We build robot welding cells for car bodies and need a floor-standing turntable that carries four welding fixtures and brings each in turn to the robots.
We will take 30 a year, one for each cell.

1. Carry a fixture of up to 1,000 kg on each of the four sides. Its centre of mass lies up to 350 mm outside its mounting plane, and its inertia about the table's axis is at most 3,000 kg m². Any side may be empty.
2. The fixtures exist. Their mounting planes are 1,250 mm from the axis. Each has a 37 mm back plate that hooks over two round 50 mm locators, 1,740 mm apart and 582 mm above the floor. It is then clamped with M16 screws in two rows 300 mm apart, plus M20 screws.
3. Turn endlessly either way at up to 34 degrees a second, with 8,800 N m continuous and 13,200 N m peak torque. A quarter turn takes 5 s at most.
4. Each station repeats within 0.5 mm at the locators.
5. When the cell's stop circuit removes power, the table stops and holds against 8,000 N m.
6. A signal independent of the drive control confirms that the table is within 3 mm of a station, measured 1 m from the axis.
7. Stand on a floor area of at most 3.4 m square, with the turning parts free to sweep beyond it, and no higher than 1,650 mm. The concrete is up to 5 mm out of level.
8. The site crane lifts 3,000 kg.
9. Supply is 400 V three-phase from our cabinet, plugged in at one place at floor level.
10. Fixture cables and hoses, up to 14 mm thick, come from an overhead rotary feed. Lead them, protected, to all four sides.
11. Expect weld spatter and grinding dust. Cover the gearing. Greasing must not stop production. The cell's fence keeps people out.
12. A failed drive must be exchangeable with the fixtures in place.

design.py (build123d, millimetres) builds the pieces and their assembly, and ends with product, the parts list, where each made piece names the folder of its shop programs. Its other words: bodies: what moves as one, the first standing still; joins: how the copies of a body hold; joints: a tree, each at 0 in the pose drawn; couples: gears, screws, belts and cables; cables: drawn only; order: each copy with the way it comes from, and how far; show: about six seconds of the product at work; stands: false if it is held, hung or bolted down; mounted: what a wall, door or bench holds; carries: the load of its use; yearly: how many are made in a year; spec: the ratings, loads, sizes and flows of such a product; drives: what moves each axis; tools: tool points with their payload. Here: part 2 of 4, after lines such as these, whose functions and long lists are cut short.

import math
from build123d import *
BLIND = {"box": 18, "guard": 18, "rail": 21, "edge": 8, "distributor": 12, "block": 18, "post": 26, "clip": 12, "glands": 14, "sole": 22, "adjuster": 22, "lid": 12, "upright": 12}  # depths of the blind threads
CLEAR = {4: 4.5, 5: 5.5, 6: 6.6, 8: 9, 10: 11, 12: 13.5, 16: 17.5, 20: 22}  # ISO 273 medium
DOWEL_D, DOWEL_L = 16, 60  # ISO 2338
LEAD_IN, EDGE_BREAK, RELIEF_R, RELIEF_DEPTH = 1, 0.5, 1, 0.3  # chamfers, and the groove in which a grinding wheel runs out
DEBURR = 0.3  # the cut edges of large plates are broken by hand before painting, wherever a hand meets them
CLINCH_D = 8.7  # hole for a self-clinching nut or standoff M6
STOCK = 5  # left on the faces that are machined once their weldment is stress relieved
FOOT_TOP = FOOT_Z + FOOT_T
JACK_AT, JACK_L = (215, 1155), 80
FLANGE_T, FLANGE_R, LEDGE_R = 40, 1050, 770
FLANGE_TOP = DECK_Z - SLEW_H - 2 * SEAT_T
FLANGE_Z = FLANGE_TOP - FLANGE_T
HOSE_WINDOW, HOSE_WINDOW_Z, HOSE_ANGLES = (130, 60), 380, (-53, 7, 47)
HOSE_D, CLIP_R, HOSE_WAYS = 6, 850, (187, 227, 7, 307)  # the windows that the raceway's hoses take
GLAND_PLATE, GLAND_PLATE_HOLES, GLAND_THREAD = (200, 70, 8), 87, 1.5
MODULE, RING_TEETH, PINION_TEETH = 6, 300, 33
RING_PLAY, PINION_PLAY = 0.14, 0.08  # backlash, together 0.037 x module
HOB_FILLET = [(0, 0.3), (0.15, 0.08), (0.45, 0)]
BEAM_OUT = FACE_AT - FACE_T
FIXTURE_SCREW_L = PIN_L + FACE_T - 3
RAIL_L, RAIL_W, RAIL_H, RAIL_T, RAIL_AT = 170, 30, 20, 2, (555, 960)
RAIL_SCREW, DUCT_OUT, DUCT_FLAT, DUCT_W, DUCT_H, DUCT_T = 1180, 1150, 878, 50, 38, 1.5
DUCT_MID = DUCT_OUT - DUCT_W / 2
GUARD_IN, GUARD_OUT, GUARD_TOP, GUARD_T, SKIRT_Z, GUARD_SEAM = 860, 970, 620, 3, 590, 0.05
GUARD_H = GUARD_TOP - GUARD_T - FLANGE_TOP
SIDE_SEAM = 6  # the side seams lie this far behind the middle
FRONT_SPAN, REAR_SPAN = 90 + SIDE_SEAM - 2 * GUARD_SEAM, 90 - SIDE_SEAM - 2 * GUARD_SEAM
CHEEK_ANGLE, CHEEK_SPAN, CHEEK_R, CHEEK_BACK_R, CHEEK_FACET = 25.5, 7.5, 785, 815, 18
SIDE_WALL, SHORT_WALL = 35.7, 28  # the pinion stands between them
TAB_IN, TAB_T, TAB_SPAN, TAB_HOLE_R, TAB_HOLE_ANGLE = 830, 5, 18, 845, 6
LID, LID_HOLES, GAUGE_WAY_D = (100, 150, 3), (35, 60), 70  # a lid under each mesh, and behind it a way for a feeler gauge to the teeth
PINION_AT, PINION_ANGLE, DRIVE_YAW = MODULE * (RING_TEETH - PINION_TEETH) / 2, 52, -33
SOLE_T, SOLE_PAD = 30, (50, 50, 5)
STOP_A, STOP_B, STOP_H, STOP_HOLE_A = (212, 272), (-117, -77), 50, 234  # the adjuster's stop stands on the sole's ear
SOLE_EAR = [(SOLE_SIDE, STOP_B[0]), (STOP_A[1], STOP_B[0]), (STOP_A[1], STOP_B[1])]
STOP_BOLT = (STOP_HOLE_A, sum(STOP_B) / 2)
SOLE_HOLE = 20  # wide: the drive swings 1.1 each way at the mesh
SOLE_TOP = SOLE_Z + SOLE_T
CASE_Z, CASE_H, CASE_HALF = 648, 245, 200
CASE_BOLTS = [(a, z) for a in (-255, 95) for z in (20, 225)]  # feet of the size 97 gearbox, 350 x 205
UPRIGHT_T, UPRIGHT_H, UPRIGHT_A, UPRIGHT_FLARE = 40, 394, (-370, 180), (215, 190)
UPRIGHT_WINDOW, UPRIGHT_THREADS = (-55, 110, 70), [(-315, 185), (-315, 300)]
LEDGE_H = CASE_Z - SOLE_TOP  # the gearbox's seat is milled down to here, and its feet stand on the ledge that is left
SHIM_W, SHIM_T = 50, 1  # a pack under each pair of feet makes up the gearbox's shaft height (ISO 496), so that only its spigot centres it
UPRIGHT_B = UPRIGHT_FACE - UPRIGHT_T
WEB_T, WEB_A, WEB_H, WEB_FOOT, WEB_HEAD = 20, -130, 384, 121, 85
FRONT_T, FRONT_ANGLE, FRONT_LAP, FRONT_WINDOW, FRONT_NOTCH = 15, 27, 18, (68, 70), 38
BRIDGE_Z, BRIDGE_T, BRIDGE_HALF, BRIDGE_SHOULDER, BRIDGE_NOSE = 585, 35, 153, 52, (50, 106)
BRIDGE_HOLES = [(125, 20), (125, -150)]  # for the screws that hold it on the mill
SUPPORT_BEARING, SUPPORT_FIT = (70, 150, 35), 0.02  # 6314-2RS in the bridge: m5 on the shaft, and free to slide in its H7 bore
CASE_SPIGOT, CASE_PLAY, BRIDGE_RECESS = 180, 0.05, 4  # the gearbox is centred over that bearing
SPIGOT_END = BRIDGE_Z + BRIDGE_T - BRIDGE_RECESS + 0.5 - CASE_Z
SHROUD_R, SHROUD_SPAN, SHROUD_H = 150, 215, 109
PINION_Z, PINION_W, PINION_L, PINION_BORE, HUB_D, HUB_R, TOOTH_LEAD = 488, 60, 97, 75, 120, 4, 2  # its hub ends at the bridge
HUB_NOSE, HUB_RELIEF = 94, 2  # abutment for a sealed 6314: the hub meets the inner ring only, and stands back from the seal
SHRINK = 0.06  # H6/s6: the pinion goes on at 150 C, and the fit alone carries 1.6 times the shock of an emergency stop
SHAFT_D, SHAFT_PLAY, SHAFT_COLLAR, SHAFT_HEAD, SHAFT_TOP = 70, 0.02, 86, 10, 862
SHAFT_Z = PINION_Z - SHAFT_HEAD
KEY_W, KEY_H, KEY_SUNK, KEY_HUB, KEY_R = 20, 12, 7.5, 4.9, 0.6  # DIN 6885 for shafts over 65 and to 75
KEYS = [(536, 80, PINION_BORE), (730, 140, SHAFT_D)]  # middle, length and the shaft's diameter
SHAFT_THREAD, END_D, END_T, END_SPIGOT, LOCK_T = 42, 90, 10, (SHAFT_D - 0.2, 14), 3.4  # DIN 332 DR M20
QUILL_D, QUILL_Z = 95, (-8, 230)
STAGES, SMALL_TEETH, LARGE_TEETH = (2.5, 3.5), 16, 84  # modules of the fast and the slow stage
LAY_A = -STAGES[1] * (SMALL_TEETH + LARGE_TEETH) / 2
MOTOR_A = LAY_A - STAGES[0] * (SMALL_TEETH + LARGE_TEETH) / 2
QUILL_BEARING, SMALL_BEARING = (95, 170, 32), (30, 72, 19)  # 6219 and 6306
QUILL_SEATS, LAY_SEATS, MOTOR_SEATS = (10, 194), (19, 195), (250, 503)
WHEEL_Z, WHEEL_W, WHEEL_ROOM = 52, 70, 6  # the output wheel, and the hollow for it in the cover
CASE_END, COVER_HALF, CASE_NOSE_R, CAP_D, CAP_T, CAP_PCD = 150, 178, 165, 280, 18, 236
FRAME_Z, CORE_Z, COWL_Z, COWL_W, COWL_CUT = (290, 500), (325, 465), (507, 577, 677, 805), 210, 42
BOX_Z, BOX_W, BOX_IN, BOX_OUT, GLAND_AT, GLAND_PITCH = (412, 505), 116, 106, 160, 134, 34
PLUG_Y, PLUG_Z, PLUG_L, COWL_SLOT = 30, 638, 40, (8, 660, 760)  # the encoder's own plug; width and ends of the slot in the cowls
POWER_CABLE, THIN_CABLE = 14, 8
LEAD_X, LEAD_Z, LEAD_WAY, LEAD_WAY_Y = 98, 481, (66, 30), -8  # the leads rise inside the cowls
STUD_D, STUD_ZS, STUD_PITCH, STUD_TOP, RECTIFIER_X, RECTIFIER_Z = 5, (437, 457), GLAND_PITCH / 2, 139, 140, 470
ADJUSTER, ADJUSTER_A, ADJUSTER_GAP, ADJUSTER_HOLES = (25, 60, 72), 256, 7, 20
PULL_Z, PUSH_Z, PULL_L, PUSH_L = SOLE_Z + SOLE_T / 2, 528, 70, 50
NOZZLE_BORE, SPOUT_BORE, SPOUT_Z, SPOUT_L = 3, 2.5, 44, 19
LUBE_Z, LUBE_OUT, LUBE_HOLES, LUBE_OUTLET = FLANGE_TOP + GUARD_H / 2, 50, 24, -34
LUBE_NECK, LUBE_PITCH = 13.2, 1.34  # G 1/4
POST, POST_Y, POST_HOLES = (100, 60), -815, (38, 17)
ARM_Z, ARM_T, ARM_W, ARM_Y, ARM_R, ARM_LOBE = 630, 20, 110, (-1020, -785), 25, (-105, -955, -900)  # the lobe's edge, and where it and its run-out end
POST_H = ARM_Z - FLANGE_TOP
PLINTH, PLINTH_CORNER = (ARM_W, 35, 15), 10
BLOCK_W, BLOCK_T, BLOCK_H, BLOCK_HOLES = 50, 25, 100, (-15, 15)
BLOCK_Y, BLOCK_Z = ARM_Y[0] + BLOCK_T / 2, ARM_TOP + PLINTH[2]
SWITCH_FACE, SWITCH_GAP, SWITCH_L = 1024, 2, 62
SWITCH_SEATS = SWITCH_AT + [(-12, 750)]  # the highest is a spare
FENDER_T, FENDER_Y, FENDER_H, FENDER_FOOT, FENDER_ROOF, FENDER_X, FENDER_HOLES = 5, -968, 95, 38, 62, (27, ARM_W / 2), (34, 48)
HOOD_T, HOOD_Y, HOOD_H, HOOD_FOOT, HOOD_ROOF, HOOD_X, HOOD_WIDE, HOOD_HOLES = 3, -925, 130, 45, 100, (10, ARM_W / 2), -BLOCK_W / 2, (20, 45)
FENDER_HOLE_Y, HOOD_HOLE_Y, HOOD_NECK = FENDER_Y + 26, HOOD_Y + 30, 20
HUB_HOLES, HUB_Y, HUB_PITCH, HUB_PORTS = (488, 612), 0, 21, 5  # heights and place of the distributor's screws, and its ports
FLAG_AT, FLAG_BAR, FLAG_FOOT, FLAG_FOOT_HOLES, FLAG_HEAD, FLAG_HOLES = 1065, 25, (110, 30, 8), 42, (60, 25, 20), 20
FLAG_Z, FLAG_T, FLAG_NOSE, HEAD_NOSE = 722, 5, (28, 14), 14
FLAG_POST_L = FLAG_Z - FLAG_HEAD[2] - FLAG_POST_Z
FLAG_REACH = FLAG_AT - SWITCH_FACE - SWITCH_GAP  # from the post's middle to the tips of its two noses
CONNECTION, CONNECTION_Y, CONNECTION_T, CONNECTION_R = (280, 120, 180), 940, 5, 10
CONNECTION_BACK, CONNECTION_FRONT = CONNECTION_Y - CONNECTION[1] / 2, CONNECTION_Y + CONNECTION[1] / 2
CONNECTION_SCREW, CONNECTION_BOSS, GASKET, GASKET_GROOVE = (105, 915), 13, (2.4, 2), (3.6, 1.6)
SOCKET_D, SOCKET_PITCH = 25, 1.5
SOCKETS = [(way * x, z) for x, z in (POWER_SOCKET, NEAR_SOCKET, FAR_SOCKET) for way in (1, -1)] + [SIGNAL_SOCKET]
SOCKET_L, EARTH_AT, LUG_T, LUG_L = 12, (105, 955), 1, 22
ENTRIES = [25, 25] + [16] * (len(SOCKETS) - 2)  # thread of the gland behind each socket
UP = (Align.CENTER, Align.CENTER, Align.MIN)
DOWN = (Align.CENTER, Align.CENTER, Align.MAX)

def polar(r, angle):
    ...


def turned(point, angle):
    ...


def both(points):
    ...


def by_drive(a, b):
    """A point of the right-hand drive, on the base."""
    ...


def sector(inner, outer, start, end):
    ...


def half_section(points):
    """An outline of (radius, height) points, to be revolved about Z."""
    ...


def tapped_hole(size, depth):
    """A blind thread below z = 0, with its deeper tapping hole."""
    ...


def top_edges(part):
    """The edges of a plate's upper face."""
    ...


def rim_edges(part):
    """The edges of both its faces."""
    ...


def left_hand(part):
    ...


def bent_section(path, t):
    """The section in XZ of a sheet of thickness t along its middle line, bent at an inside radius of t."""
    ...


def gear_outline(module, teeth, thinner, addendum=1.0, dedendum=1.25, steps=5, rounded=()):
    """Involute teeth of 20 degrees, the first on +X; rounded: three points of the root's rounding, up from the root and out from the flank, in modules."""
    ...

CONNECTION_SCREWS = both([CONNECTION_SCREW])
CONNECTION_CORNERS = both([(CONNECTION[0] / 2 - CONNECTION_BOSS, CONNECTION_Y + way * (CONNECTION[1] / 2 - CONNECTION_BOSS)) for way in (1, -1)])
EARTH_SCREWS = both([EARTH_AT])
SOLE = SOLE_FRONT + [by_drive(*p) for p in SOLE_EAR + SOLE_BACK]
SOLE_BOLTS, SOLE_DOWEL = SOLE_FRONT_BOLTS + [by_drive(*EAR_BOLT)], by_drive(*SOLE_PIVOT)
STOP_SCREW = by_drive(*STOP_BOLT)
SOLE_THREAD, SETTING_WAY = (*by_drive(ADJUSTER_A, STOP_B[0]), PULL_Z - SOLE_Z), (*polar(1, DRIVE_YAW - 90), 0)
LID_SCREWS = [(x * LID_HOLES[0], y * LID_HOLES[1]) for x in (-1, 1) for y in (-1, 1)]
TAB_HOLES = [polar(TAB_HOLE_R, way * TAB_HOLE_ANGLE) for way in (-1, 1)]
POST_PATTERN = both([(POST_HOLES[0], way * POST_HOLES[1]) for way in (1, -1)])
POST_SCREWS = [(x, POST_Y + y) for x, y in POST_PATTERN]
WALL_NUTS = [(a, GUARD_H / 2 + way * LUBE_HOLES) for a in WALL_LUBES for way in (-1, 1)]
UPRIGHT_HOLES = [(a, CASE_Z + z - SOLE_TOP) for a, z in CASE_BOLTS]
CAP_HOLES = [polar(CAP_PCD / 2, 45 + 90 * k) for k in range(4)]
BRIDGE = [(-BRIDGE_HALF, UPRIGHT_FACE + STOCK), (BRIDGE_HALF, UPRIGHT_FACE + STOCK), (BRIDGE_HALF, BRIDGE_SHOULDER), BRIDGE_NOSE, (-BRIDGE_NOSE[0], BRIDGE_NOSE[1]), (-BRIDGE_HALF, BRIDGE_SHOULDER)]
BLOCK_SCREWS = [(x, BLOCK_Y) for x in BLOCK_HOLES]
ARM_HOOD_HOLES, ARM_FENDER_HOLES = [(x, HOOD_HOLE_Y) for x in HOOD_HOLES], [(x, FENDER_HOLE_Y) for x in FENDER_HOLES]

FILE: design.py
def make_c_rail():
    with BuildPart() as p:
        with BuildSketch(Plane.XZ):
            RectangleRounded(RAIL_W, RAIL_H, 3, align=(Align.CENTER, Align.MIN))
            with Locations((0, RAIL_H / 2)):
                RectangleRounded(RAIL_W - 2 * RAIL_T, RAIL_H - 2 * RAIL_T, 1, mode=Mode.SUBTRACT)
                Rectangle(14, RAIL_H, align=(Align.CENTER, Align.MIN), mode=Mode.SUBTRACT)
        extrude(amount=RAIL_L, dir=(0, 1, 0))
        with Locations((0, BEAM_OUT - RAIL_SCREW), (0, BEAM_OUT - DUCT_MID)):
            Hole(CLEAR[6] / 2)
    return p.part


# ---------------------------------------------------------------- gear guard
def guard_strip(radius, span, height):
    with BuildPart() as p:
        extrude(sector(radius, radius + GUARD_T, 0, span), height)
    return p.part


SKIRT_H = GUARD_TOP - GUARD_T - SKIRT_Z


def make_guard_wall():
    with BuildPart() as p:
        add(guard_strip(GUARD_IN, FRONT_SPAN, GUARD_H))
        with Locations(*[Plane((*polar(GUARD_IN, a), z), z_dir=polar(1, a)) for a, z in WALL_NUTS]):
            Hole(CLINCH_D / 2, 2 * GUARD_T)
    return p.part


def make_guard_side_wall():
    return guard_strip(GUARD_IN, SIDE_WALL - GUARD_SEAM, GUARD_H)


def make_pinion_guard():
    return guard_strip(SHROUD_R, SHROUD_SPAN, SHROUD_H)


def make_guard_short_wall():
    return guard_strip(GUARD_IN, SHORT_WALL - GUARD_SEAM, GUARD_H)


def make_guard_skirt():
    return guard_strip(GUARD_OUT - GUARD_T, FRONT_SPAN, SKIRT_H)


def make_guard_rear_skirt():
    return guard_strip(GUARD_OUT - GUARD_T, REAR_SPAN, SKIRT_H)


def make_guard_top():
    with BuildPart() as p:
        extrude(sector(GUARD_IN, GUARD_OUT, 0, FRONT_SPAN), GUARD_T)
        chamfer(p.edges().filter_by(Axis.Z, reverse=True), DEBURR)
    return p.part


CHEEK_PATH = [(GUARD_IN, 0), (CHEEK_R + CHEEK_FACET, 0), (CHEEK_R, CHEEK_FACET), polar(CHEEK_BACK_R, CHEEK_SPAN), polar(GUARD_IN, CHEEK_SPAN)]


def make_guard_rear_top():
    with BuildSketch() as cheek:
        Polygon(*[turned(corner, CHEEK_ANGLE) for corner in CHEEK_PATH[::-1] + [polar(GUARD_IN + 10, CHEEK_SPAN / 2)]], align=None)
        offset(amount=GUARD_T / 2, kind=Kind.INTERSECTION)
    with BuildPart() as p:
        with BuildSketch():
            add(sector(GUARD_IN, GUARD_OUT, SIDE_SEAM + GUARD_SEAM, 90 - GUARD_SEAM))
            add(cheek.sketch)
            with Locations(Location(by_drive(0, 0), DRIVE_YAW)):
                Polygon(*[(1.04 * a, 1.04 * b) for a, b in BRIDGE], align=None, mode=Mode.SUBTRACT)  # way for the drive
        extrude(amount=GUARD_T)
        chamfer(p.edges().filter_by(Axis.Z, reverse=True), DEBURR)
    return p.part


def make_inspection_lid():
    with BuildPart() as p:
        with BuildSketch():
            RectangleRounded(*LID[:2], 5)
        extrude(amount=LID[2])
        with Locations(*LID_SCREWS):
            Hole(CLEAR[6] / 2)
    return p.part


def make_guard_cheek():
    with BuildPart() as p:
        extrude(bent_section(CHEEK_PATH, GUARD_T), GUARD_H / 2, both=True)
    return p.part


def make_guard_tab():
    with BuildPart() as p:
        extrude(sector(TAB_IN, GUARD_IN, -TAB_SPAN / 2, TAB_SPAN / 2), TAB_T)
        with Locations(*TAB_HOLES):
            Hole(CLEAR[8] / 2)
    return p.part


# ---------------------------------------------------------------- pedestals; the left one has its own sole and upright, and the other plates turned over
def make_pedestal_sole():
    with BuildPart() as p:
        with BuildSketch() as s:
            Polygon(*SOLE, align=None)
            fillet(s.vertices().sort_by_distance((*by_drive(STOP_A[1], STOP_BOLT[1]), 0))[len(SOLE_EAR):], 12)  # the ear stays square under its stop
        extrude(amount=SOLE_T)
        chamfer(top_edges(p), DEBURR)
        with Locations(*SOLE_BOLTS, STOP_SCREW):
            Hole(SOLE_HOLE / 2)
        with Locations(Plane((*SOLE_DOWEL, 0), z_dir=(0, 0, -1))):
            CounterSinkHole(DOWEL_D / 2, DOWEL_D / 2 + LEAD_IN, counter_sink_angle=90)
        with Locations(Plane(SOLE_THREAD, z_dir=SETTING_WAY)):
            add(tapped_hole(12, BLIND["sole"]), mode=Mode.SUBTRACT)
    return p.part


def make_pedestal_sole_left():
    return left_hand(make_pedestal_sole())


def make_pedestal_upright():
    (inner, outer), (start, end, high) = UPRIGHT_A, UPRIGHT_WINDOW
    with BuildPart() as p:
        with BuildSketch(Plane.XY.offset(-STOCK)) as s:
            Polygon((inner, 0), (start, 0), (start, high), (end, high), (end, 0), (UPRIGHT_FLARE[0], 0), (UPRIGHT_FLARE[0], UPRIGHT_FLARE[1] / 2), (outer, UPRIGHT_FLARE[1]),
                    (outer, UPRIGHT_H), (inner, UPRIGHT_H), align=None)
            fillet(s.vertices().filter_by_position(Axis.Y, high - 1, high + 1), 8)
        extrude(amount=STOCK + UPRIGHT_T)
        with Locations((inner, LEDGE_H, -STOCK)):  # seat of the gearbox
            Box(UPRIGHT_FLARE[0] - inner, UPRIGHT_H, STOCK, align=Align.MIN, mode=Mode.SUBTRACT)
        chamfer(p.edges().filter_by(Axis.Z, reverse=True).filter_by(lambda e: abs(e.center().Y - LEDGE_H) > 0.01), DEBURR)
        with Locations(*UPRIGHT_HOLES):
            Hole(CLEAR[20] / 2)
        with Locations(*[(a, y, UPRIGHT_T) for a, y in UPRIGHT_THREADS]):
            add(tapped_hole(6, BLIND["upright"]), mode=Mode.SUBTRACT)
    return p.part


def make_pedestal_upright_left():
    return left_hand(make_pedestal_upright())


def make_pedestal_web():
    with BuildPart() as p:
        with BuildSketch():
            Polygon((0, 0), (WEB_FOOT, 0), (WEB_HEAD, WEB_H), (0, WEB_H), align=None)
        extrude(amount=WEB_T)
        chamfer(rim_edges(p), DEBURR)
    return p.part


FRONT_ALONG = Vector(*polar(1, FRONT_ANGLE))
FRONT_PLANE = Plane((WEB_A, UPRIGHT_B - WEB_FOOT, SOLE_TOP), x_dir=FRONT_ALONG, z_dir=FRONT_ALONG.cross(Vector(0, WEB_FOOT - WEB_HEAD, WEB_H)))


def make_pedestal_front():
    head = FRONT_PLANE.to_local_coords(Vector(WEB_A, UPRIGHT_B - WEB_HEAD, SOLE_TOP + WEB_H))
    low, high = WEB_FOOT / FRONT_ALONG.Y, head.X + WEB_HEAD / FRONT_ALONG.Y

    def edge(y):
        return low + (high - low) * y / head.Y, y

    with BuildPart() as p:
        with BuildSketch():
            Polygon((-FRONT_LAP, 0), (FRONT_WINDOW[0], 0), FRONT_WINDOW, edge(FRONT_WINDOW[1]), edge(head.Y), (head.X - FRONT_LAP, head.Y), align=None)
            with Locations((edge(UPRIGHT_HOLES[2][1])[0] + 5, UPRIGHT_HOLES[2][1])):  # room for the lower gearbox screw
                Circle(FRONT_NOTCH, mode=Mode.SUBTRACT)
        extrude(amount=FRONT_T)
        chamfer(rim_edges(p), DEBURR)
    return p.part


def make_pedestal_bridge():
    with BuildPart() as p:
        with BuildSketch():
            Polygon(*BRIDGE, align=None)
        extrude(amount=BRIDGE_T)
        chamfer(rim_edges(p), DEBURR)
        bore, recess, floor = SUPPORT_BEARING[1] / 2, CASE_SPIGOT / 2, BRIDGE_T - BRIDGE_RECESS
        revolve(half_section([(0, 0), (bore + LEAD_IN, 0), (bore, LEAD_IN), (bore, floor), (recess, floor), (recess, BRIDGE_T - EDGE_BREAK), (recess + EDGE_BREAK, BRIDGE_T), (0, BRIDGE_T)]),
                Axis.Z, mode=Mode.SUBTRACT)  # seats of the support bearing and of the gearbox's spigot
        with Locations(*both(BRIDGE_HOLES)):
            Hole(CLEAR[6] / 2)
    return p.part


def make_gearbox_shim():  # it stands on the ledge; the pack is made up of leaves 0.05 to 1 thick, drawn as one
    with BuildPart() as p:
        Box(SHIM_W, CASE_H, SHIM_T, align=(Align.CENTER, Align.MIN, Align.MIN))
        chamfer(top_edges(p), DEBURR)
        with Locations(*[(0, z) for _, z in CASE_BOLTS[:2]]):
            Hole(CLEAR[20] / 2)
    return p.part


def make_adjuster_stop():
    with BuildPart() as p:
        with Locations((sum(STOP_A) / 2 - STOP_HOLE_A, 0)):
            Box(STOP_A[1] - STOP_A[0], STOP_B[1] - STOP_B[0], STOP_H, align=UP)
        Hole(SOLE_HOLE / 2)
    return p.part


def make_mesh_adjuster():
    with BuildPart() as p:
        Box(*ADJUSTER, align=UP)
        with Locations((0, -ADJUSTER_HOLES), (0, ADJUSTER_HOLES)):
            Hole(CLEAR[8] / 2)
        for z, d in ((PULL_Z, CLEAR[12]), (PUSH_Z, 12)):
            with Locations(Plane((0, 0, z - FLANGE_TOP), z_dir=(1, 0, 0))):
                Hole(d / 2)
    return p.part


# ---------------------------------------------------------------- pinion and its shaft
# A support bearing in the bridge stands right over the pinion's hub; the gearbox's two bearings carry the far end and the weight.
# Braking puts 13 kN on the pinion and 17 kN on that 6314, a stop's shock 46 kN; its static rating is 68 kN.
def keyway(bore):
    with BuildSketch() as s:
        RectangleRounded(bore / 2 + KEY_HUB, KEY_W, KEY_R, align=(Align.MIN, Align.CENTER))
    return s.sketch


def make_pinion():  # the flanks are crowned 0.02; drawn straight
    r, hub, tip = PINION_BORE / 2, HUB_D / 2, MODULE * (PINION_TEETH / 2 + 1)
    nose, relieved = HUB_NOSE / 2, PINION_L - HUB_RELIEF
    with BuildPart() as p:
        extrude(gear_outline(MODULE, PINION_TEETH, PINION_PLAY, rounded=HOB_FILLET), PINION_W, dir=(0, 0, 1))
        revolve(half_section([(tip - TOOTH_LEAD - 1, -1), (tip + 1, -1), (tip + 1, TOOTH_LEAD + 1)]), Axis.Z, mode=Mode.SUBTRACT)  # the teeth are lowered into mesh
        revolve(half_section([(0, PINION_W), (hub, PINION_W), (hub, relieved - LEAD_IN), (hub - LEAD_IN, relieved), (nose + HUB_RELIEF, relieved), (nose, PINION_L), (0, PINION_L)]), Axis.Z)
        fillet(p.edges().filter_by(GeomType.CIRCLE).filter_by(lambda e: abs(e.radius - hub) < 0.01).sort_by(Axis.Z)[0], HUB_R)
        revolve(half_section([(0, 0), (r + LEAD_IN, 0), (r, LEAD_IN), (r, PINION_L - LEAD_IN), (r + LEAD_IN, PINION_L), (0, PINION_L)]), Axis.Z, mode=Mode.SUBTRACT)
        extrude(keyway(PINION_BORE), PINION_L, mode=Mode.SUBTRACT)
    return p.part


SHAFT_L = SHAFT_TOP - SHAFT_Z
SHAFT_SEAT, SHAFT_STEP = PINION_BORE + SHRINK, SHAFT_HEAD + PINION_L - 1  # diameter and end of the pinion's seat
JOURNAL_D, JOURNAL_END = SUPPORT_BEARING[0] + SUPPORT_FIT, SHAFT_STEP + SUPPORT_BEARING[2]


def make_pinion_shaft():  # the pinion stands on its head
    r, head, seat, journal = (SHAFT_D - SHAFT_PLAY) / 2, SHAFT_COLLAR / 2, SHAFT_SEAT / 2, JOURNAL_D / 2
    with BuildPart() as p:
        revolve(half_section([(0, 0), (head - LEAD_IN, 0), (head, LEAD_IN), (head, SHAFT_HEAD), (seat, SHAFT_HEAD), (seat, SHAFT_STEP - LEAD_IN), (seat - LEAD_IN, SHAFT_STEP),
                              (journal, SHAFT_STEP), (journal, JOURNAL_END), (r, JOURNAL_END), (r, SHAFT_L - LEAD_IN), (r - LEAD_IN, SHAFT_L), (0, SHAFT_L)]), Axis.Z)
        for z, length, d in KEYS:
            with BuildSketch(Plane.YZ.offset(d / 2 - KEY_SUNK)):
                with Locations((0, z - SHAFT_Z)):
                    SlotOverall(length, KEY_W, rotation=90)
            extrude(amount=KEY_H, mode=Mode.SUBTRACT)
        with Locations((0, 0, SHAFT_L)):
            add(tapped_hole(20, SHAFT_THREAD), mode=Mode.SUBTRACT)
    return p.part


def parallel_key(length):
    with BuildPart() as p:
        with BuildSketch(Plane.YZ):
            SlotOverall(length, KEY_W, rotation=90)
        extrude(amount=KEY_H)
        chamfer(p.edges().group_by(Axis.X)[-1], KEY_R)
    return p.part


def make_pinion_key():
    return parallel_key(KEYS[0][1])


def make_gearbox_key():
    return parallel_key(KEYS[1][1])


def collar_ring(bore, outside, height):
    with BuildPart() as p:
        Cylinder(outside / 2, height, align=UP)
        Hole(bore / 2)
        chamfer(p.edges().filter_by(GeomType.CIRCLE), EDGE_BREAK)
    return p.part


SPACER_Z = BRIDGE_Z + SUPPORT_BEARING[2]
SPACER_L, SPACER_BORE = CASE_Z + QUILL_Z[0] - SPACER_Z, SHAFT_D + 0.2


def make_shaft_spacer():
    return collar_ring(SPACER_BORE, SHAFT_COLLAR, SPACER_L)


def make_end_plate():  # its spigot reaches into the hollow shaft, to 2 short of the pinion shaft
    bore, rim, spigot, low = CLEAR[20] / 2, END_D / 2, END_SPIGOT[0] / 2, -END_SPIGOT[1]
    with BuildPart() as p:
        revolve(half_section([(bore, low), (spigot - LEAD_IN, low), (spigot, low + LEAD_IN), (spigot, 0), (rim - EDGE_BREAK, 0), (rim, EDGE_BREAK),
                              (rim, END_T - EDGE_BREAK), (rim - EDGE_BREAK, END_T), (bore, END_T)]), Axis.Z)
    return p.part


def bearing_race(size):
    bore, outside, width = size
    with BuildSketch(Plane.XZ) as s:
        with Locations(((bore + outside) / 4, width / 2)):
            Circle(0.15 * (outside - bore) + 0.05)
    return s.sketch


def bearing_inner(size):
    bore, outside, width = size
    with BuildPart() as p:
        add(collar_ring(bore, bore + 0.32 * (outside - bore), width))
        revolve(bearing_race(size), Axis.Z, mode=Mode.SUBTRACT)
    return p.part


def bearing_outer(size, balls):
    """The outer ring with its balls."""
    bore, outside, width = size
    with BuildPart() as p:
        add(collar_ring(outside - 0.32 * (outside - bore), outside, width))
        with Locations((0, 0, width / 2)):
            with PolarLocations((bore + outside) / 4, balls):
                Sphere(0.15 * (outside - bore))
    return p.part


def make_support_bearing_inner():
    return bearing_inner(SUPPORT_BEARING)


def make_support_bearing_outer():  # its seals are left out
    return bearing_outer(SUPPORT_BEARING, 8)


# ---------------------------------------------------------------- geared motor; z = 0 is the underside of the case
def make_output_bearing_inner():
    return bearing_inner(QUILL_BEARING)


def make_output_bearing_outer():
    return bearing_outer(QUILL_BEARING, 10)


def make_small_bearing_inner():
    return bearing_inner(SMALL_BEARING)


def make_small_bearing_outer():
    return bearing_outer(SMALL_BEARING, 8)


def case_outline(half, nose, back):
    with BuildSketch() as s:
        with Locations((back, 0)):
            Rectangle(CASE_END - back, 2 * half, align=(Align.MIN, Align.CENTER))
        with Locations((MOTOR_A, 0)):
            Circle(nose)
        fillet(s.vertices().filter_by(lambda v: abs(v.X - back) < 0.01), 8)
    return s.sketch


def make_gearbox_case():
    with BuildPart() as p:
        with BuildSketch() as s:
            add(case_outline(CASE_HALF, CASE_NOSE_R, -285))
            chamfer(s.vertices().group_by(Axis.X)[-1], CASE_HALF - COVER_HALF)
        extrude(amount=CASE_H)
        fillet([e for e in p.edges() if abs(e.position_at(0).Z - e.position_at(1).Z) < 0.01 and e.center().X < CASE_END - 1], 5)
        with BuildSketch(Plane.YZ.offset(-275)) as feet:  # their machined lower edges
            Rectangle(2 * CASE_HALF, 12, align=(Align.CENTER, Align.MIN))
            chamfer(feet.vertices().group_by(Axis.Y)[0], EDGE_BREAK)
        extrude(amount=395)
        Cylinder(118, 24, align=DOWN)
        with Locations((0, 0, SPIGOT_END)):  # centring spigot
            add(collar_ring(SUPPORT_BEARING[1] + 6, CASE_SPIGOT - CASE_PLAY, 10))
        with Locations((MOTOR_A, 0)):
            Cone(110, 130, 18, align=DOWN)
        with BuildSketch(Plane.XY.offset(16)):  # oil room
            add(case_outline(160, 140, -270))
        extrude(amount=CASE_H - 32, mode=Mode.SUBTRACT)
        for a, radius, seats, (_, outside, width) in ((0, 102, QUILL_SEATS, QUILL_BEARING), (LAY_A, 48, LAY_SEATS, SMALL_BEARING)):  # bearing bosses
            with Locations((a, 0, 10), (a, 0, seats[1])):
                Cylinder(radius, 36, align=UP)
            with Locations((a, 0, seats[0])):
                Cylinder(outside / 2, seats[1] + width - seats[0], align=UP, mode=Mode.SUBTRACT)
        Hole(65)
        with Locations((MOTOR_A, 0, CASE_H)):
            Hole(65, 20)
        for way in (1, -1):
            with BuildSketch(Plane((-80, way * CASE_HALF, CASE_H / 2), x_dir=(1, 0, 0), z_dir=(0, way, 0))):
                RectangleRounded(290, 150, 15)
            extrude(amount=-6, mode=Mode.SUBTRACT)
            with Locations(*[Plane((a, way * CASE_HALF, z), z_dir=(0, way, 0)) for a, z in CASE_BOLTS]):
                Hole(20 / 2, 37)
        with Locations(*[(x, y, CASE_H) for x, y in CAP_HOLES]):
            Hole(10 / 2, 14)
    return p.part


def make_gearbox_cover():
    screws = [(b, z) for b in (-156, -52, 52, 156) for z in (30, CASE_H - 22)]
    with BuildPart() as p:
        with BuildSketch(Plane.YZ.offset(CASE_END)):
            with Locations((0, CASE_H / 2 + 4)):
                RectangleRounded(2 * COVER_HALF, CASE_H - 18, 12)
        extrude(amount=14)
        with BuildSketch(Plane.YZ.offset(CASE_END)):
            with Locations((0, WHEEL_Z + WHEEL_W / 2)):
                RectangleRounded(120, WHEEL_W + 2 * WHEEL_ROOM, 5)
        extrude(amount=WHEEL_ROOM, mode=Mode.SUBTRACT)
        with BuildSketch(Plane.XZ):  # cooling ribs
            with Locations(*[(CASE_END + 14, 66 + 30 * k) for k in range(5)]):
                Polygon((0, -10), (7, -5), (7, 5), (0, 10), align=None)
        extrude(amount=COVER_HALF - 4, both=True)
        with Locations(*[Plane((CASE_END + 14, b, z), x_dir=(0, 1, 0), z_dir=(1, 0, 0)) for b, z in screws]):
            Hole(14, 8)
            add(Pos(0, 0, -8) * hex_head(16, 7))
        with Locations(Plane((CASE_END + 14, -45, 111), z_dir=(1, 0, 0))):  # oil level plug
            Cylinder(17, 9, align=UP)
            Cylinder(5, 9, align=UP, mode=Mode.SUBTRACT)
    return p.part


def make_shaft_cap():
    r = CAP_D / 2
    with BuildPart() as p:
        revolve(half_section([(0, 13), (75, 13), (75, 0), (r, 0), (r, CAP_T - 2), (r - 2, CAP_T), (100, CAP_T), (92, CAP_T + 5), (0, CAP_T + 5)]), Axis.Z)
        with Locations(*CAP_HOLES):
            Hole(CLEAR[10] / 2)
    return p.part


def make_output_seal():
    r = QUILL_D / 2
    with BuildPart() as p:
        revolve(half_section([(r - 0.8, 4), (r + 4, -4), (65, -4), (65, 8), (62, 8), (62, -1), (r + 6, -1), (r + 3, 6)]), Axis.Z)
    return p.part


def make_hollow_shaft():
    with BuildPart() as p:
        add(Pos(0, 0, QUILL_Z[0]) * collar_ring(SHAFT_D, QUILL_D, QUILL_Z[1] - QUILL_Z[0]))
        with Locations((0, 0, QUILL_SEATS[0] + QUILL_BEARING[2])):
            add(collar_ring(QUILL_D - 2, QUILL_D + 12, WHEEL_Z - QUILL_SEATS[0] - QUILL_BEARING[2]))
        with Locations((0, 0, QUILL_SEATS[1] - 10)):
            add(collar_ring(QUILL_D - 2, QUILL_D + 12, 10))
        extrude(keyway(SHAFT_D), CASE_H, both=True, mode=Mode.SUBTRACT)
    return p.part


def gearbox_wheel(module, width, bore):  # the teeth are helical; drawn straight
    rim = module * (LARGE_TEETH / 2 - 6)
    with BuildPart() as p:
        extrude(gear_outline(module, LARGE_TEETH, 0.2, 0.9, steps=3), width, dir=(0, 0, 1))
        Hole(bore / 2)
        for z in (0, 0.75 * width):
            revolve(half_section([(bore / 2 + 18, z), (rim, z), (rim, z + width / 4), (bore / 2 + 18, z + width / 4)]), Axis.Z, mode=Mode.SUBTRACT)
    return p.part


def make_output_wheel():
    return gearbox_wheel(STAGES[1], WHEEL_W, QUILL_D)


def make_lay_wheel():
    return gearbox_wheel(STAGES[0], 35, 44)


def make_layshaft():
    low, high, width = *LAY_SEATS, SMALL_BEARING[2]
    with BuildPart() as p:
        revolve(half_section([(0, low + 1), (15, low + 1), (15, low + width), (20, low + width), (22, low + width + 4), (22, high - 4), (20, high), (15, high), (15, high + width - 1), (0, high + width - 1)]), Axis.Z)
        extrude(Pos(0, 0, 49) * gear_outline(STAGES[1], SMALL_TEETH, 0.2, steps=3), 76, dir=(0, 0, 1))
    return p.part


def cowl_outline(width):
    with BuildSketch() as s:
        Rectangle(width, width)
        chamfer(s.vertices(), COWL_CUT * width / COWL_W)
        fillet(s.vertices(), 40 * width / COWL_W)
    return s.sketch


def make_motor_flange():
    seat = MOTOR_SEATS[0]
    with BuildPart() as p:
        revolve(half_section([(17, 232), (65, 232), (65, CASE_H), (150, CASE_H), (150, CASE_H + 12), (146, CASE_H + 16), (100, CASE_H + 20), (92, CASE_H + 28), (92, FRAME_Z[0]), (78, FRAME_Z[0]),
                              (70, seat + 24), (36, seat + 24), (36, seat), (29, seat), (29, seat - 6), (17, seat - 6)]), Axis.Z)
        with Locations((0, 0, CASE_H + 12)):
            with PolarLocations(132, 4, 45):
                Cylinder(14, 8, align=UP)
                add(Pos(0, 0, 8) * hex_head(18, 12))
    return p.part


def lead_way():
    with BuildPart() as p:
        with BuildSketch(Plane.YZ.offset(BOX_IN + 5)):
            with Locations((LEAD_WAY_Y, LEAD_Z + 4)):
                RectangleRounded(*LEAD_WAY, 4)
        extrude(amount=-40)
    return p.part


def make_motor_frame():
    low, high = FRAME_Z
    with BuildPart() as p:
        with BuildSketch(Plane.XY.offset(low)):
            for angle in (0, 90):  # cooling fins
                with Locations(*[Location(turned((0, 15 * k), angle), angle) for k in range(-4, 5)]):
                    Rectangle(COWL_W, 4)
            add(cowl_outline(COWL_W - 12), mode=Mode.INTERSECT)
            Circle(88)
            with PolarLocations(96, 4, 45):  # tie rod bosses
                SlotOverall(30, 13)
        extrude(amount=high - low)
        with Locations((80, 0, BOX_Z[0])):  # seat of the terminal box
            Box(BOX_IN - 80, BOX_W, high - BOX_Z[0], align=(Align.MIN, Align.CENTER, Align.MIN))
        with Locations((0, 6 - COWL_W / 2, 440)):  # rating plate
            Box(45, 3, 90)
        with Locations((0, 0, low)):
            Hole(80)
        add(lead_way(), mode=Mode.SUBTRACT)
        with Locations((LEAD_X, LEAD_WAY_Y, high)):
            Box(BOX_IN - LEAD_X + 6, LEAD_WAY[0], LEAD_WAY[1], mode=Mode.SUBTRACT)
    return p.part


def make_stator_core():
    with BuildPart() as p:
        with BuildSketch(Plane.XY.offset(CORE_Z[0])):
            Circle(80)
            Circle(49, mode=Mode.SUBTRACT)
            with PolarLocations(60, 24):
                Rectangle(18, 7, mode=Mode.SUBTRACT)
            with PolarLocations(50, 24):  # mouths of the slots
                Rectangle(4, 2.5, mode=Mode.SUBTRACT)
        extrude(amount=CORE_Z[1] - CORE_Z[0])
    return p.part


def make_stator_winding():
    with BuildPart() as p:
        with BuildSketch(Plane.XY.offset(CORE_Z[0])):
            with PolarLocations(60, 24):
                Rectangle(17, 6)
        extrude(amount=CORE_Z[1] - CORE_Z[0])
        for z, way in zip(CORE_Z, (-1, 1)):
            revolve(half_section([(51, z), (72, z), (75, z + way * 20), (68, z + way * 28), (57, z + way * 28), (51, z + way * 20)]), Axis.Z)
    return p.part


def make_motor_rotor():
    # Shaft, laminations and cage are drawn as one
    (front, rear), (low, high) = MOTOR_SEATS, CORE_Z
    front += SMALL_BEARING[2]
    with BuildPart() as p:
        revolve(half_section([(0, 175), (15, 175), (15, front), (19, front), (19, low), (30, low), (30, low - 14), (46, low - 14), (48.5, low), (48.5, high), (46, high + 14), (30, high + 14), (30, high),
                              (19, high), (19, rear), (15, rear), (15, 545), (7, 545), (7, 616), (0, 616)]), Axis.Z)
        extrude(Pos(0, 0, 135) * gear_outline(STAGES[0], SMALL_TEETH, 0.2, steps=3), 40, dir=(0, 0, 1))
    return p.part


def make_brake_shield():
    seat = MOTOR_SEATS[1] + SMALL_BEARING[2]
    with BuildPart() as p:
        revolve(half_section([(36, FRAME_Z[1]), (94, FRAME_Z[1]), (94, 526), (29, 526), (29, seat), (36, seat)]), Axis.Z)
        with Locations((0, 0, COWL_Z[0] + 2)):  # lugs for the cowl
            with PolarLocations(COWL_W / 2 - 12, 4):
                Box(20, 24, 15, align=UP)
    return p.part

def make_brake_disc():
    with BuildPart() as p:
        revolve(half_section([(15, 526.1), (65, 526.1), (65, 537.9), (24, 537.9), (24, 544), (15, 544)]), Axis.Z)
    return p.part


def make_brake_armature():
    with BuildPart() as p:
        add(Pos(0, 0, 538) * collar_ring(56, 170, 9))
        with Locations((0, 0, 538)):
            with PolarLocations(75, 3):
                Hole(6)
    return p.part


def make_brake_magnet():
    with BuildPart() as p:
        revolve(half_section([(20, 547.4), (45, 547.4), (45, 582), (66, 582), (66, 547.4), (85, 547.4), (85, 597), (9, 597), (9, 590), (20, 590)]), Axis.Z)
        with Locations((0, 0, 526)):
            with PolarLocations(75, 3):
                Cylinder(6, 22, align=UP)
        with Locations((0, 0, 547)):
            with PolarLocations(34, 6):
                Cylinder(6, 30, align=UP, mode=Mode.SUBTRACT)
    return p.part


def make_brake_coil():
    with BuildPart() as p:
        add(Pos(0, 0, 550) * collar_ring(90, 131, 32))
    return p.part


def make_encoder_case():
    with BuildPart() as p:
        revolve(half_section([(9, 597), (38, 597), (38, 650), (34, 654), (0, 654), (0, 651), (35, 651), (35, 625), (31, 625), (31, 603), (9, 603)]), Axis.Z)
    return p.part


def make_encoder_disc():
    with BuildPart() as p:
        revolve(half_section([(7, 608), (11, 608), (11, 614), (26, 614), (26, 616), (7, 616)]), Axis.Z)
    return p.part


def make_encoder_board():
    with BuildPart() as p:
        with Locations((0, 0, 625)):
            Cylinder(34.5, 1.6, align=UP)
            with Locations((20, 0)):
                Box(9, 9, 6, align=DOWN)
        with Locations((0, 0, 626.6)):
            Box(14, 14, 2, align=UP)
            with PolarLocations(22, 3):
                Box(7, 12, 5, align=UP)
    return p.part


def cowl_screws(low):
    with BuildPart() as p:
        with BuildSketch(*[Plane((*polar((COWL_W - COWL_CUT) / math.sqrt(2) - 1, a), low + 12), z_dir=polar(1, a)) for a in (45, 135, 225, 315)]):
            RegularPolygon(4, 6, major_radius=False)
        extrude(amount=4.5)
    return p.part


def cowl_slot():
    width, low, high = COWL_SLOT
    with BuildPart() as p:
        with BuildSketch(Plane.YZ.offset(COWL_W / 2)):
            with Locations((0, (low + high) / 2)):
                SlotOverall(high - low, width, rotation=90)
        extrude(amount=4, both=True)
    return p.part


def cowl_section(low, high):
    with BuildPart() as p:
        extrude(Pos(0, 0, low) * cowl_outline(COWL_W), high - low)
        chamfer(p.edges().group_by(Axis.Z)[-1], 1.2)
        extrude(Pos(0, 0, low) * cowl_outline(COWL_W - 4), high - low, mode=Mode.SUBTRACT)
        add(cowl_screws(low))
    return p.part


def make_brake_cowl():
    return cowl_section(*COWL_Z[:2])


def make_encoder_cowl():
    with BuildPart() as p:
        add(cowl_section(*COWL_Z[1:3]))
        with BuildSketch(Plane.YZ.offset(COWL_W / 2)):  # cover of the encoder's socket
            with Locations((PLUG_Y, PLUG_Z - 12)):
                RectangleRounded(30, 66, 4)
        extrude(amount=3)
        with Locations(Plane((COWL_W / 2 + 3, PLUG_Y, PLUG_Z), z_dir=(1, 0, 0))):  # socket and its screened plug
            Cylinder(11, 14, align=UP)
            Cylinder(8, PLUG_L - 3, align=UP)
        add(cowl_slot(), mode=Mode.SUBTRACT)
    return p.part


def make_fan_cowl():
    low, top = COWL_Z[2:]
    with BuildPart() as p:
        for wall, mode in ((0, Mode.ADD), (2, Mode.SUBTRACT)):
            loft([Pos(0, 0, z) * cowl_outline(width - 2 * wall) for z, width in ((low, COWL_W), (top - 22 - wall / 2, COWL_W), (top - wall, COWL_W - 44))], ruled=True, mode=mode)
        with Locations((0, 0, top - 18)):  # air inlets
            with PolarLocations(74, 24):
                Box(62, 7, 20, align=UP, mode=Mode.SUBTRACT)
        add(cowl_screws(low))
        add(cowl_slot(), mode=Mode.SUBTRACT)
    return p.part


def make_forced_fan():
    top = COWL_Z[3] - 2
    with BuildPart() as p:
        with Locations((0, 0, top)):
            Cylinder(38, 100, align=DOWN)
        with Locations((0, 0, top - 75)):
            with PolarLocations(64, 7):
                Box(60, 50, 2, rotation=(35, 0, 0))
    return p.part


def make_terminal_box():
    low, high = BOX_Z
    with BuildPart() as p:
        with BuildSketch(Plane.YZ.offset(BOX_IN)):
            with Locations((0, (low + high) / 2)):
                RectangleRounded(BOX_W, high - low, 10)
        extrude(amount=BOX_OUT - BOX_IN)
        with BuildSketch(Plane.YZ.offset(BOX_IN + 3)):
            with Locations((0, (low + high) / 2)):
                RectangleRounded(BOX_W - 8, high - low - 8, 6)
        extrude(amount=BOX_OUT, mode=Mode.SUBTRACT)
        for k, d in ((-1, THIN_CABLE), (0, POWER_CABLE)):  # cable glands
            with Locations((GLAND_AT, k * GLAND_PITCH, low)):
                add(Pos(0, 0, -8) * hex_head(27, 8))
                Cylinder(12, 24, align=DOWN)
                Hole(d / 2, 30)
        with Locations((GLAND_AT, 0, high), Plane((GLAND_AT, GLAND_PITCH, low), z_dir=(0, 0, -1))):  # screw plugs
            add(hex_head(22, 6))
        add(lead_way(), mode=Mode.SUBTRACT)
    return p.part


def make_terminal_lid():
    low, high = BOX_Z
    with BuildPart() as p:
        with BuildSketch(Plane.YZ.offset(BOX_OUT)):
            with Locations((0, (low + high) / 2)):
                RectangleRounded(BOX_W + 2, high - low + 2, 11)
        extrude(amount=12)
        fillet(p.edges().group_by(Axis.X)[-1], 5)
        with Locations(Plane((BOX_OUT + 12, 0, (low + high) / 2), x_dir=(0, 1, 0), z_dir=(1, 0, 0))):
            with GridLocations(BOX_W - 24, high - low - 24, 2, 2):
                add(hex_head(8, 3))
            with GridLocations(0, 30, 1, 2):  # ribs
                Box(BOX_W - 12, 4, 1.5, align=UP)
    return p.part


def make_terminal_board():
    with BuildPart() as p:
        with Locations(Plane((BOX_IN + 3, 0, sum(STUD_ZS) / 2), x_dir=(0, 1, 0), z_dir=(1, 0, 0))):
            Box(92, 36, 10, align=UP)
            with GridLocations(STUD_PITCH, STUD_ZS[1] - STUD_ZS[0], 5, 2):
                Cylinder(STUD_D / 2, STUD_TOP - BOX_IN - 3, align=UP)
    return p.part


def make_brake_rectifier():
    with BuildPart() as p:
        with Locations((RECTIFIER_X, 1.5 * STUD_PITCH, RECTIFIER_Z)):
            Box(BOX_OUT - RECTIFIER_X, 42, 26, align=(Align.MIN, Align.CENTER, Align.MIN))
    return p.part


# ---------------------------------------------------------------- lubrication; a lubricator lies along X, its wall at y = 0
def along_lubricator(points):
    with BuildSketch() as s:
        Polygon(*[(x, LUBE_OUT + r) for x, r in points], align=None)
    return s.sketch


LUBE_AXIS = Axis((0, LUBE_OUT, 0), (1, 0, 0))


def make_lubricator_holder():
    with BuildPart() as p:
        with BuildSketch(Plane.XZ):
            Rectangle(14, 64)
        extrude(amount=-3)
        with BuildSketch(Plane.XZ.offset(-3)):
            with Locations((18, 0)):
                RectangleRounded(84, 64, 6)
        extrude(amount=-4)
        with Locations((-18, 3, 0)):
            Box(5, LUBE_OUT + 18, 44, align=(Align.CENTER, Align.MIN, Align.CENTER))
        with Locations((49, 3, 0)):
            Box(18, 13, 36, align=(Align.CENTER, Align.MIN, Align.CENTER))
        revolve(along_lubricator([(40, 33), (58, 33), (58, 41), (40, 41)]), LUBE_AXIS)
        revolve(along_lubricator([(LUBE_OUTLET, 0), (-11, 0), (-11, 12), (-24, 12), (-24, 7), (LUBE_OUTLET, 7)]), LUBE_AXIS)
        revolve(along_lubricator([(LUBE_OUTLET, 0), (-11, 0), (-11, LUBE_NECK / 2), (-21, LUBE_NECK / 2), (-21, 2), (LUBE_OUTLET, 2)]), LUBE_AXIS, mode=Mode.SUBTRACT)
        with Locations(*[Plane((0, 0, way * LUBE_HOLES), z_dir=(0, 1, 0)) for way in (1, -1)]):
            Hole(CLEAR[6] / 2, 8)
    return p.part


def make_lubricator_cartridge():
    with BuildPart() as p:
        revolve(along_lubricator([(-20, 0), (82, 0), (82, 30), (70, 30), (70, 33), (22, 33), (6, 15), (-11, 10), (-11, LUBE_NECK / 2), (-20, LUBE_NECK / 2)]), LUBE_AXIS)
    return p.part


def make_lubricator_drive():
    with BuildPart() as p:
        revolve(along_lubricator([(82, 0), (136, 0), (136, 17), (140, 19), (140, 27), (134, 31), (112, 31), (110, 35), (70, 35), (70, 30), (82, 30)]), LUBE_AXIS)
    return p.part


def make_grease_union():
    with BuildPart() as p:
        add(hex_head(14, 8))
        Cylinder(6, 20, align=UP)
        Cylinder(10 / 2, 9, align=DOWN)
        Hole(1.5)
    return p.part


def make_grease_nozzle():  # once it is screwed tight, its spout is swivelled to face the pinion
    with BuildPart() as p:
        add(hex_head(16, 10))
        Cylinder(6, 52, align=UP)
        with Locations(Plane((0, 0, SPOUT_Z), z_dir=(1, 0, 0))):
            Cone(5, 2.5, SPOUT_L, align=UP)
            Cylinder(SPOUT_BORE / 2, SPOUT_L, align=UP, mode=Mode.SUBTRACT)
        Cylinder(10 / 2, 10, align=DOWN)
        Cylinder(4, FLANGE_T + 10, align=DOWN)
        with Locations((0, 0, SPOUT_Z + NOZZLE_BORE)):
            Cylinder(NOZZLE_BORE / 2, 3 * FLANGE_T, align=DOWN, mode=Mode.SUBTRACT)
    return p.part


def make_hose_clip():
    drop = FLANGE_Z - HOSE_WINDOW_Z
    with BuildPart() as p:
        add(hex_head(10, 5))
        Cylinder(6 / 2, 9, align=DOWN)
        Cylinder(6 / 2, drop, align=UP)
        with Locations(Plane((0, 0, drop), z_dir=(1, 0, 0))):
            Cylinder(HOSE_D / 2 + 4, 12)
            Hole(HOSE_D / 2)
    return p.part


# ---------------------------------------------------------------- station switches and flags
def make_switch_post():
    with BuildPart() as p:
        Box(*POST, POST_H, align=UP)
        with Locations(*POST_PATTERN):
            Hole(CLEAR[8] / 2)
        with Locations(*[Plane((-POST[0] / 2, HUB_Y, z - FLANGE_TOP), z_dir=(-1, 0, 0)) for z in HUB_HOLES]):
            add(tapped_hole(4, BLIND["distributor"]), mode=Mode.SUBTRACT)
    return p.part


def make_switch_arm():
    half, (front, back), (edge, lobe, neck) = ARM_W / 2, ARM_Y, ARM_LOBE
    with BuildPart() as p:
        with BuildSketch() as s:
            Polygon((edge, front), (half - PLINTH_CORNER, front), (half, front + PLINTH_CORNER), (half, back), (-half, back), (-half, neck), (edge, lobe), align=None)
            fillet(s.vertices().filter_by(lambda v: v.X < 0 and v.Y < back - 1), ARM_R)
        extrude(amount=ARM_T)
        for size, places in ((CLEAR[8], POST_SCREWS), (CLEAR[6], BLOCK_SCREWS), (6, ARM_HOOD_HOLES + ARM_FENDER_HOLES)):
            with Locations(*places):
                Hole(size / 2)
    return p.part


def make_switch_plinth():  # its front edge on y = 0
    with BuildPart() as p:
        with BuildSketch() as s:
            Rectangle(*PLINTH[:2], align=(Align.CENTER, Align.MIN))
            chamfer(s.vertices().group_by(Axis.Y)[0], PLINTH_CORNER)
        extrude(amount=PLINTH[2])
        with Locations(*[(x, BLOCK_T / 2) for x in BLOCK_HOLES]):
            Hole(CLEAR[6] / 2)
    return p.part


def make_switch_holder():
    with BuildPart() as p:
        Box(BLOCK_W, BLOCK_T, BLOCK_H, align=UP)
        with Locations(*[Plane((x, 0, z - BLOCK_Z), z_dir=(0, 1, 0)) for x, z in SWITCH_SEATS]):
            Hole(12 / 2)
        with Locations(*[Plane((x, 0, 0), z_dir=(0, 0, -1)) for x in BLOCK_HOLES]):
            add(tapped_hole(6, BLIND["block"]), mode=Mode.SUBTRACT)
    return p.part


FENDER_PATH = [(FENDER_FOOT, FENDER_T / 2), (0, FENDER_T / 2), (0, FENDER_H - FENDER_T / 2), (-FENDER_ROOF, FENDER_H - FENDER_T / 2)]
HOOD_PATH = [(HOOD_FOOT, HOOD_T / 2), (0, HOOD_T / 2), (0, HOOD_H - HOOD_T / 2), (-HOOD_ROOF, HOOD_H - HOOD_T / 2)]


def make_switch_fender():  # the low Z beside the holder
    with BuildPart() as p:
        extrude(Pos(0, -FENDER_X[1], 0) * bent_section(FENDER_PATH, FENDER_T), FENDER_X[1] - FENDER_X[0], dir=(0, 1, 0))
        with Locations(*[(FENDER_HOLE_Y - FENDER_Y, -x, 0) for x in FENDER_HOLES]):
            Hole(CLEAR[6] / 2, 2 * FENDER_T)
    return p.part


def make_switch_hood():
    with BuildPart() as p:
        extrude(Pos(0, -HOOD_X[1], 0) * bent_section(HOOD_PATH, HOOD_T), HOOD_X[1] - HOOD_X[0], dir=(0, 1, 0))
        with Locations((-HOOD_ROOF, -HOOD_X[0], HOOD_H - HOOD_T)):
            Box(HOOD_ROOF - HOOD_NECK, HOOD_X[0] - HOOD_WIDE, HOOD_T, align=Align.MIN)
        with Locations(*[(HOOD_HOLE_Y - HOOD_Y, -x, 0) for x in HOOD_HOLES]):
            Hole(CLEAR[6] / 2, 2 * HOOD_T)
    return p.part


def make_proximity_switch():
    with BuildPart() as p:
        Cylinder(12 / 2, 50, align=DOWN)
        Cylinder(4.5, SWITCH_L, align=DOWN)
    return p.part


def make_distributor():
    low, high = HUB_HOLES
    with BuildPart() as p:
        with BuildSketch():
            RectangleRounded(high - low + 16, 24, 5)
        extrude(amount=16)
        with GridLocations(HUB_PITCH, 0, HUB_PORTS, 1):
            Cylinder(7, 30, align=UP)
        with GridLocations(high - low, 0, 2, 1):
            Hole(CLEAR[4] / 2)
    return p.part


def make_flag_foot():
    with BuildPart() as p:
        Box(*FLAG_FOOT, align=UP)
        with GridLocations(2 * FLAG_FOOT_HOLES, 0, 2, 1):
            Hole(CLEAR[8] / 2)
    return p.part


def make_flag_post():
    with BuildPart() as p:
        Box(FLAG_BAR, FLAG_BAR, FLAG_POST_L, align=UP)
    return p.part


def make_flag_head():
    with BuildPart() as p:
        with BuildSketch():
            Rectangle(*FLAG_HEAD[:2])
            Rectangle(HEAD_NOSE, FLAG_REACH, align=(Align.CENTER, Align.MIN))  # for the lower switch
        extrude(amount=FLAG_HEAD[2])
        with GridLocations(2 * FLAG_HOLES, 0, 2, 1):
            Hole(6 / 2)
    return p.part


def make_flag_plate():
    with BuildPart() as p:
        with BuildSketch():
            with Locations((0, FLAG_REACH - FLAG_NOSE[1])):
                RectangleRounded(FLAG_HEAD[0], FLAG_HEAD[1] / 2 + FLAG_REACH - FLAG_NOSE[1], 3, align=(Align.CENTER, Align.MAX))
                Rectangle(*FLAG_NOSE, align=(Align.CENTER, Align.MIN))  # only this comes within reach of the upper switches
        extrude(amount=FLAG_T)
        with GridLocations(2 * FLAG_HOLES, 0, 2, 1):
            Hole(CLEAR[6] / 2)
    return p.part


# ---------------------------------------------------------------- connection box
def connection_outline(inset=0):
    with BuildSketch() as s:
        with Locations((0, CONNECTION_Y)):
            RectangleRounded(CONNECTION[0] - 2 * inset, CONNECTION[1] - 2 * inset, CONNECTION_R - inset)
    return s.sketch


def gasket_outline(width):
    with BuildSketch() as s:
        add(connection_outline((CONNECTION_T - width) / 2))
        add(connection_outline((CONNECTION_T + width) / 2), mode=Mode.SUBTRACT)
    return s.sketch


def make_connection_box():
    with BuildPart() as p:
        extrude(connection_outline(), CONNECTION[2])
        with BuildSketch(Plane.XY.offset(CONNECTION_T)):
            add(connection_outline(CONNECTION_T))
            with Locations(*CONNECTION_CORNERS):  # bosses for the lid's screws
                RectangleRounded(2 * CONNECTION_BOSS - 6, 2 * CONNECTION_BOSS - 6, 4, mode=Mode.SUBTRACT)
        extrude(amount=CONNECTION[2], mode=Mode.SUBTRACT)
        with Locations(*[(x, y, CONNECTION[2]) for x, y in CONNECTION_CORNERS]):
            add(tapped_hole(6, BLIND["box"]), mode=Mode.SUBTRACT)
        with Locations(*CONNECTION_SCREWS, *EARTH_SCREWS):
            Hole(CLEAR[8] / 2, 2 * CONNECTION_T)
        for (x, z), entry in zip(SOCKETS, ENTRIES):
            for y, d in ((CONNECTION_FRONT, SOCKET_D), (CONNECTION_BACK, entry)):
                with Locations(Plane((x, y, z - FOOT_TOP), z_dir=(0, 1, 0))):
                    Hole(d / 2, 2 * CONNECTION_T)
    return p.part


def make_connection_lid():
    with BuildPart() as p:
        extrude(connection_outline(), CONNECTION_T)
        chamfer(p.edges().group_by(Axis.Z)[-1], LEAD_IN)
        extrude(gasket_outline(GASKET_GROOVE[0]), GASKET_GROOVE[1], mode=Mode.SUBTRACT)
        with Locations(*CONNECTION_CORNERS):
            Hole(CLEAR[6] / 2)
    return p.part


def make_connection_gasket():
    with BuildPart() as p:
        extrude(gasket_outline(GASKET[0]), GASKET[1])
    return p.part


def socket(pins, key):  # each kind has its coding key at another angle
    with BuildPart() as p:
        add(hex_head(30, 6))
        Cylinder(23 / 2, 32, align=UP)
        Cylinder(SOCKET_D / 2, SOCKET_L, align=DOWN)
        with Locations((0, 0, 32)):
            Hole(9.5, 16)
            with PolarLocations(9.5, 1, key):
                Box(3, 2, 16, align=DOWN)
        with Locations((0, 0, 16)):
            with PolarLocations(5.5, pins):
                Cylinder(min(1, 6 / pins), 10, align=UP)
    return p.part


def make_power_socket():
    return socket(8, 0)


def make_encoder_socket():
    return socket(12, 80)


def make_fan_socket():
    return socket(3, 160)


def make_signal_socket():
    return socket(5, 240)


def cable_gland(size, flats, bore):  # drawn tight on its cable
    with BuildPart() as p:
        add(hex_head(flats, 4))
        Cylinder(size / 2, GLAND_PLATE[2], align=DOWN)
        Cylinder(size / 2, size + 8, align=UP)
        fillet(p.edges().group_by(Axis.Z)[-1], 3)
        add(Pos(0, 0, 9) * hex_head(flats, 10))
        Hole(bore / 2)
    return p.part


def make_large_gland():
    return cable_gland(25, 29, POWER_CABLE)


def make_small_gland():
    return cable_gland(16, 20, THIN_CABLE)


def make_earth_lug():  # DIN 46234 8-2.5
    with BuildPart() as p:
        with BuildSketch():
            Circle(7)
            Rectangle(LUG_L, 5, align=(Align.MIN, Align.CENTER))
            Circle(8.4 / 2, mode=Mode.SUBTRACT)
        extrude(amount=LUG_T)
        with Locations(Plane((LUG_L, 0, 3), z_dir=(1, 0, 0))):
            Cylinder(2.8, 8, align=DOWN)
    return p.part


# ---------------------------------------------------------------- standard parts
ACROSS_FLATS = {12: 18, 16: 24, 20: 30, 25: 30}
SOCKET_HEADS = {4: (7, 3), 6: (10, 5), 8: (13, 6), 10: (16, 8), 12: (18, 10), 16: (24, 14), 20: (30, 17)}


def hex_head(flats, height):
    r = flats / 2
    with BuildPart() as p:
        with BuildSketch():
            RegularPolygon(r, 6, major_radius=False)
        extrude(amount=height)
        revolve(half_section([(0, 0), (1.2 * r, 0), (1.2 * r, height - 0.14 * r), (0.96 * r, height), (0, height)]), Axis.Z, mode=Mode.INTERSECT)
    return p.part


def shank(d, length):
    return [(0, -length), (d / 2 - 0.5, -length), (d / 2, 0.5 - length), (d / 2, 0)]


def socket_screw(d, length):  # ISO 4762
    head, key = SOCKET_HEADS[d]
    with BuildPart() as p:
        revolve(half_section(shank(d, length) + [(head / 2, 0), (head / 2, 0.9 * d), (head / 2 - 0.1 * d, d), (0, d)]), Axis.Z)
        with BuildSketch(Plane.XY.offset(d)):
            RegularPolygon(key / 2, 6, major_radius=False)
        extrude(amount=-0.55 * d, mode=Mode.SUBTRACT)
    return p.part


def hex_screw(d, length):  # ISO 4017
    with BuildPart() as p:
        add(hex_head(ACROSS_FLATS[d], 0.625 * d))
        revolve(half_section(shank(d, length) + [(0, 0)]), Axis.Z)
    return p.part


def pan_screw(d, length, head, height, *slots):
    with BuildPart() as p:
        revolve(half_section(shank(d, length) + [(head / 2, 0), (head / 2, height / 2), (head / 3, height), (0, height)]), Axis.Z)
        with Locations((0, 0, height)):
            for size in slots:
                Box(*size, height, mode=Mode.SUBTRACT)
    return p.part


def nut(d, height):
    with BuildPart() as p:
        add(hex_head(ACROSS_FLATS[d], height))
        Hole(d / 2)
    return p.part


def washer(bore, outside, height):
    with BuildPart() as p:
        Cylinder(outside / 2, height, align=UP)
        Hole(bore / 2)
    return p.part


def make_dowel():
    with BuildPart() as p:
        Cylinder(DOWEL_D / 2, DOWEL_L, align=UP)
        chamfer(p.edges().filter_by(GeomType.CIRCLE), 1.6)
    return p.part


def make_jack_screw():
    return hex_screw(20, JACK_L)


def make_jack_nut():
    return nut(20, 18)


def make_outer_ring_screw():
    return socket_screw(16, 70)


def make_inner_ring_screw():
    return socket_screw(16, 60)


def make_pin_screw():
    return socket_screw(20, 100)


def make_heavy_washer():  # DIN 6340
    return washer(21, 50, 6)


def make_fixture_screw():  # through a fixture plate as thick as the pin's neck it ends 3 short of the back of the face
    return socket_screw(20, FIXTURE_SCREW_L)


def make_fixture_washer():  # ISO 7089
    return washer(21, 37, 3)


def make_small_fixture_screw():
    return socket_screw(12, 70)


def make_screw_m6x16():
    return socket_screw(6, 16)


def make_duct_screw():
    return socket_screw(6, 40)


def make_rail_sleeve():
    return washer(6.4, 12, RAIL_H - RAIL_T)


def make_standoff():
    return washer(6, CLINCH_D, DUCT_H)


def make_lid_screw():
    return pan_screw(6, 12, 22, 2, (18, 2.5))


def make_link_screw():  # ISO 7045
    return pan_screw(5, 8, 9.5, 3.7, (4.9, 1), (1, 4.9))


def make_screw_m8x20():
    return socket_screw(8, 20)


def make_inspection_screw():  # ISO 7380 M6x10
    with BuildPart() as p:
        revolve(half_section(shank(6, 10) + [(5.25, 0), (5.25, 0.5), (4.5, 1.6), (3.4, 2.6), (2.4, 3.3), (0, 3.3)]), Axis.Z)
        with BuildSketch(Plane.XY.offset(3.3)):
            RegularPolygon(4 / 2, 6, major_radius=False)
        extrude(amount=-2.1, mode=Mode.SUBTRACT)
    return p.part


def make_clinch_nut():
    with BuildPart() as p:
        Cylinder(11 / 2, 4, align=UP)
        Cylinder(CLINCH_D / 2, 0.9, align=DOWN)
        Hole(6 / 2)
    return p.part


def make_socket_nut():
    return nut(SOCKET_D, 5)


def make_holder_screw():
    return socket_screw(6, 50)


def make_distributor_screw():
    return socket_screw(4, 25)


def make_post_screw():
    return socket_screw(8, 200)


def make_switch_nut():
    return nut(12, 6)


def make_sole_screw():
    return hex_screw(16, 70)


def make_sole_washer():  # DIN 6340
    return washer(17, 40, 6)
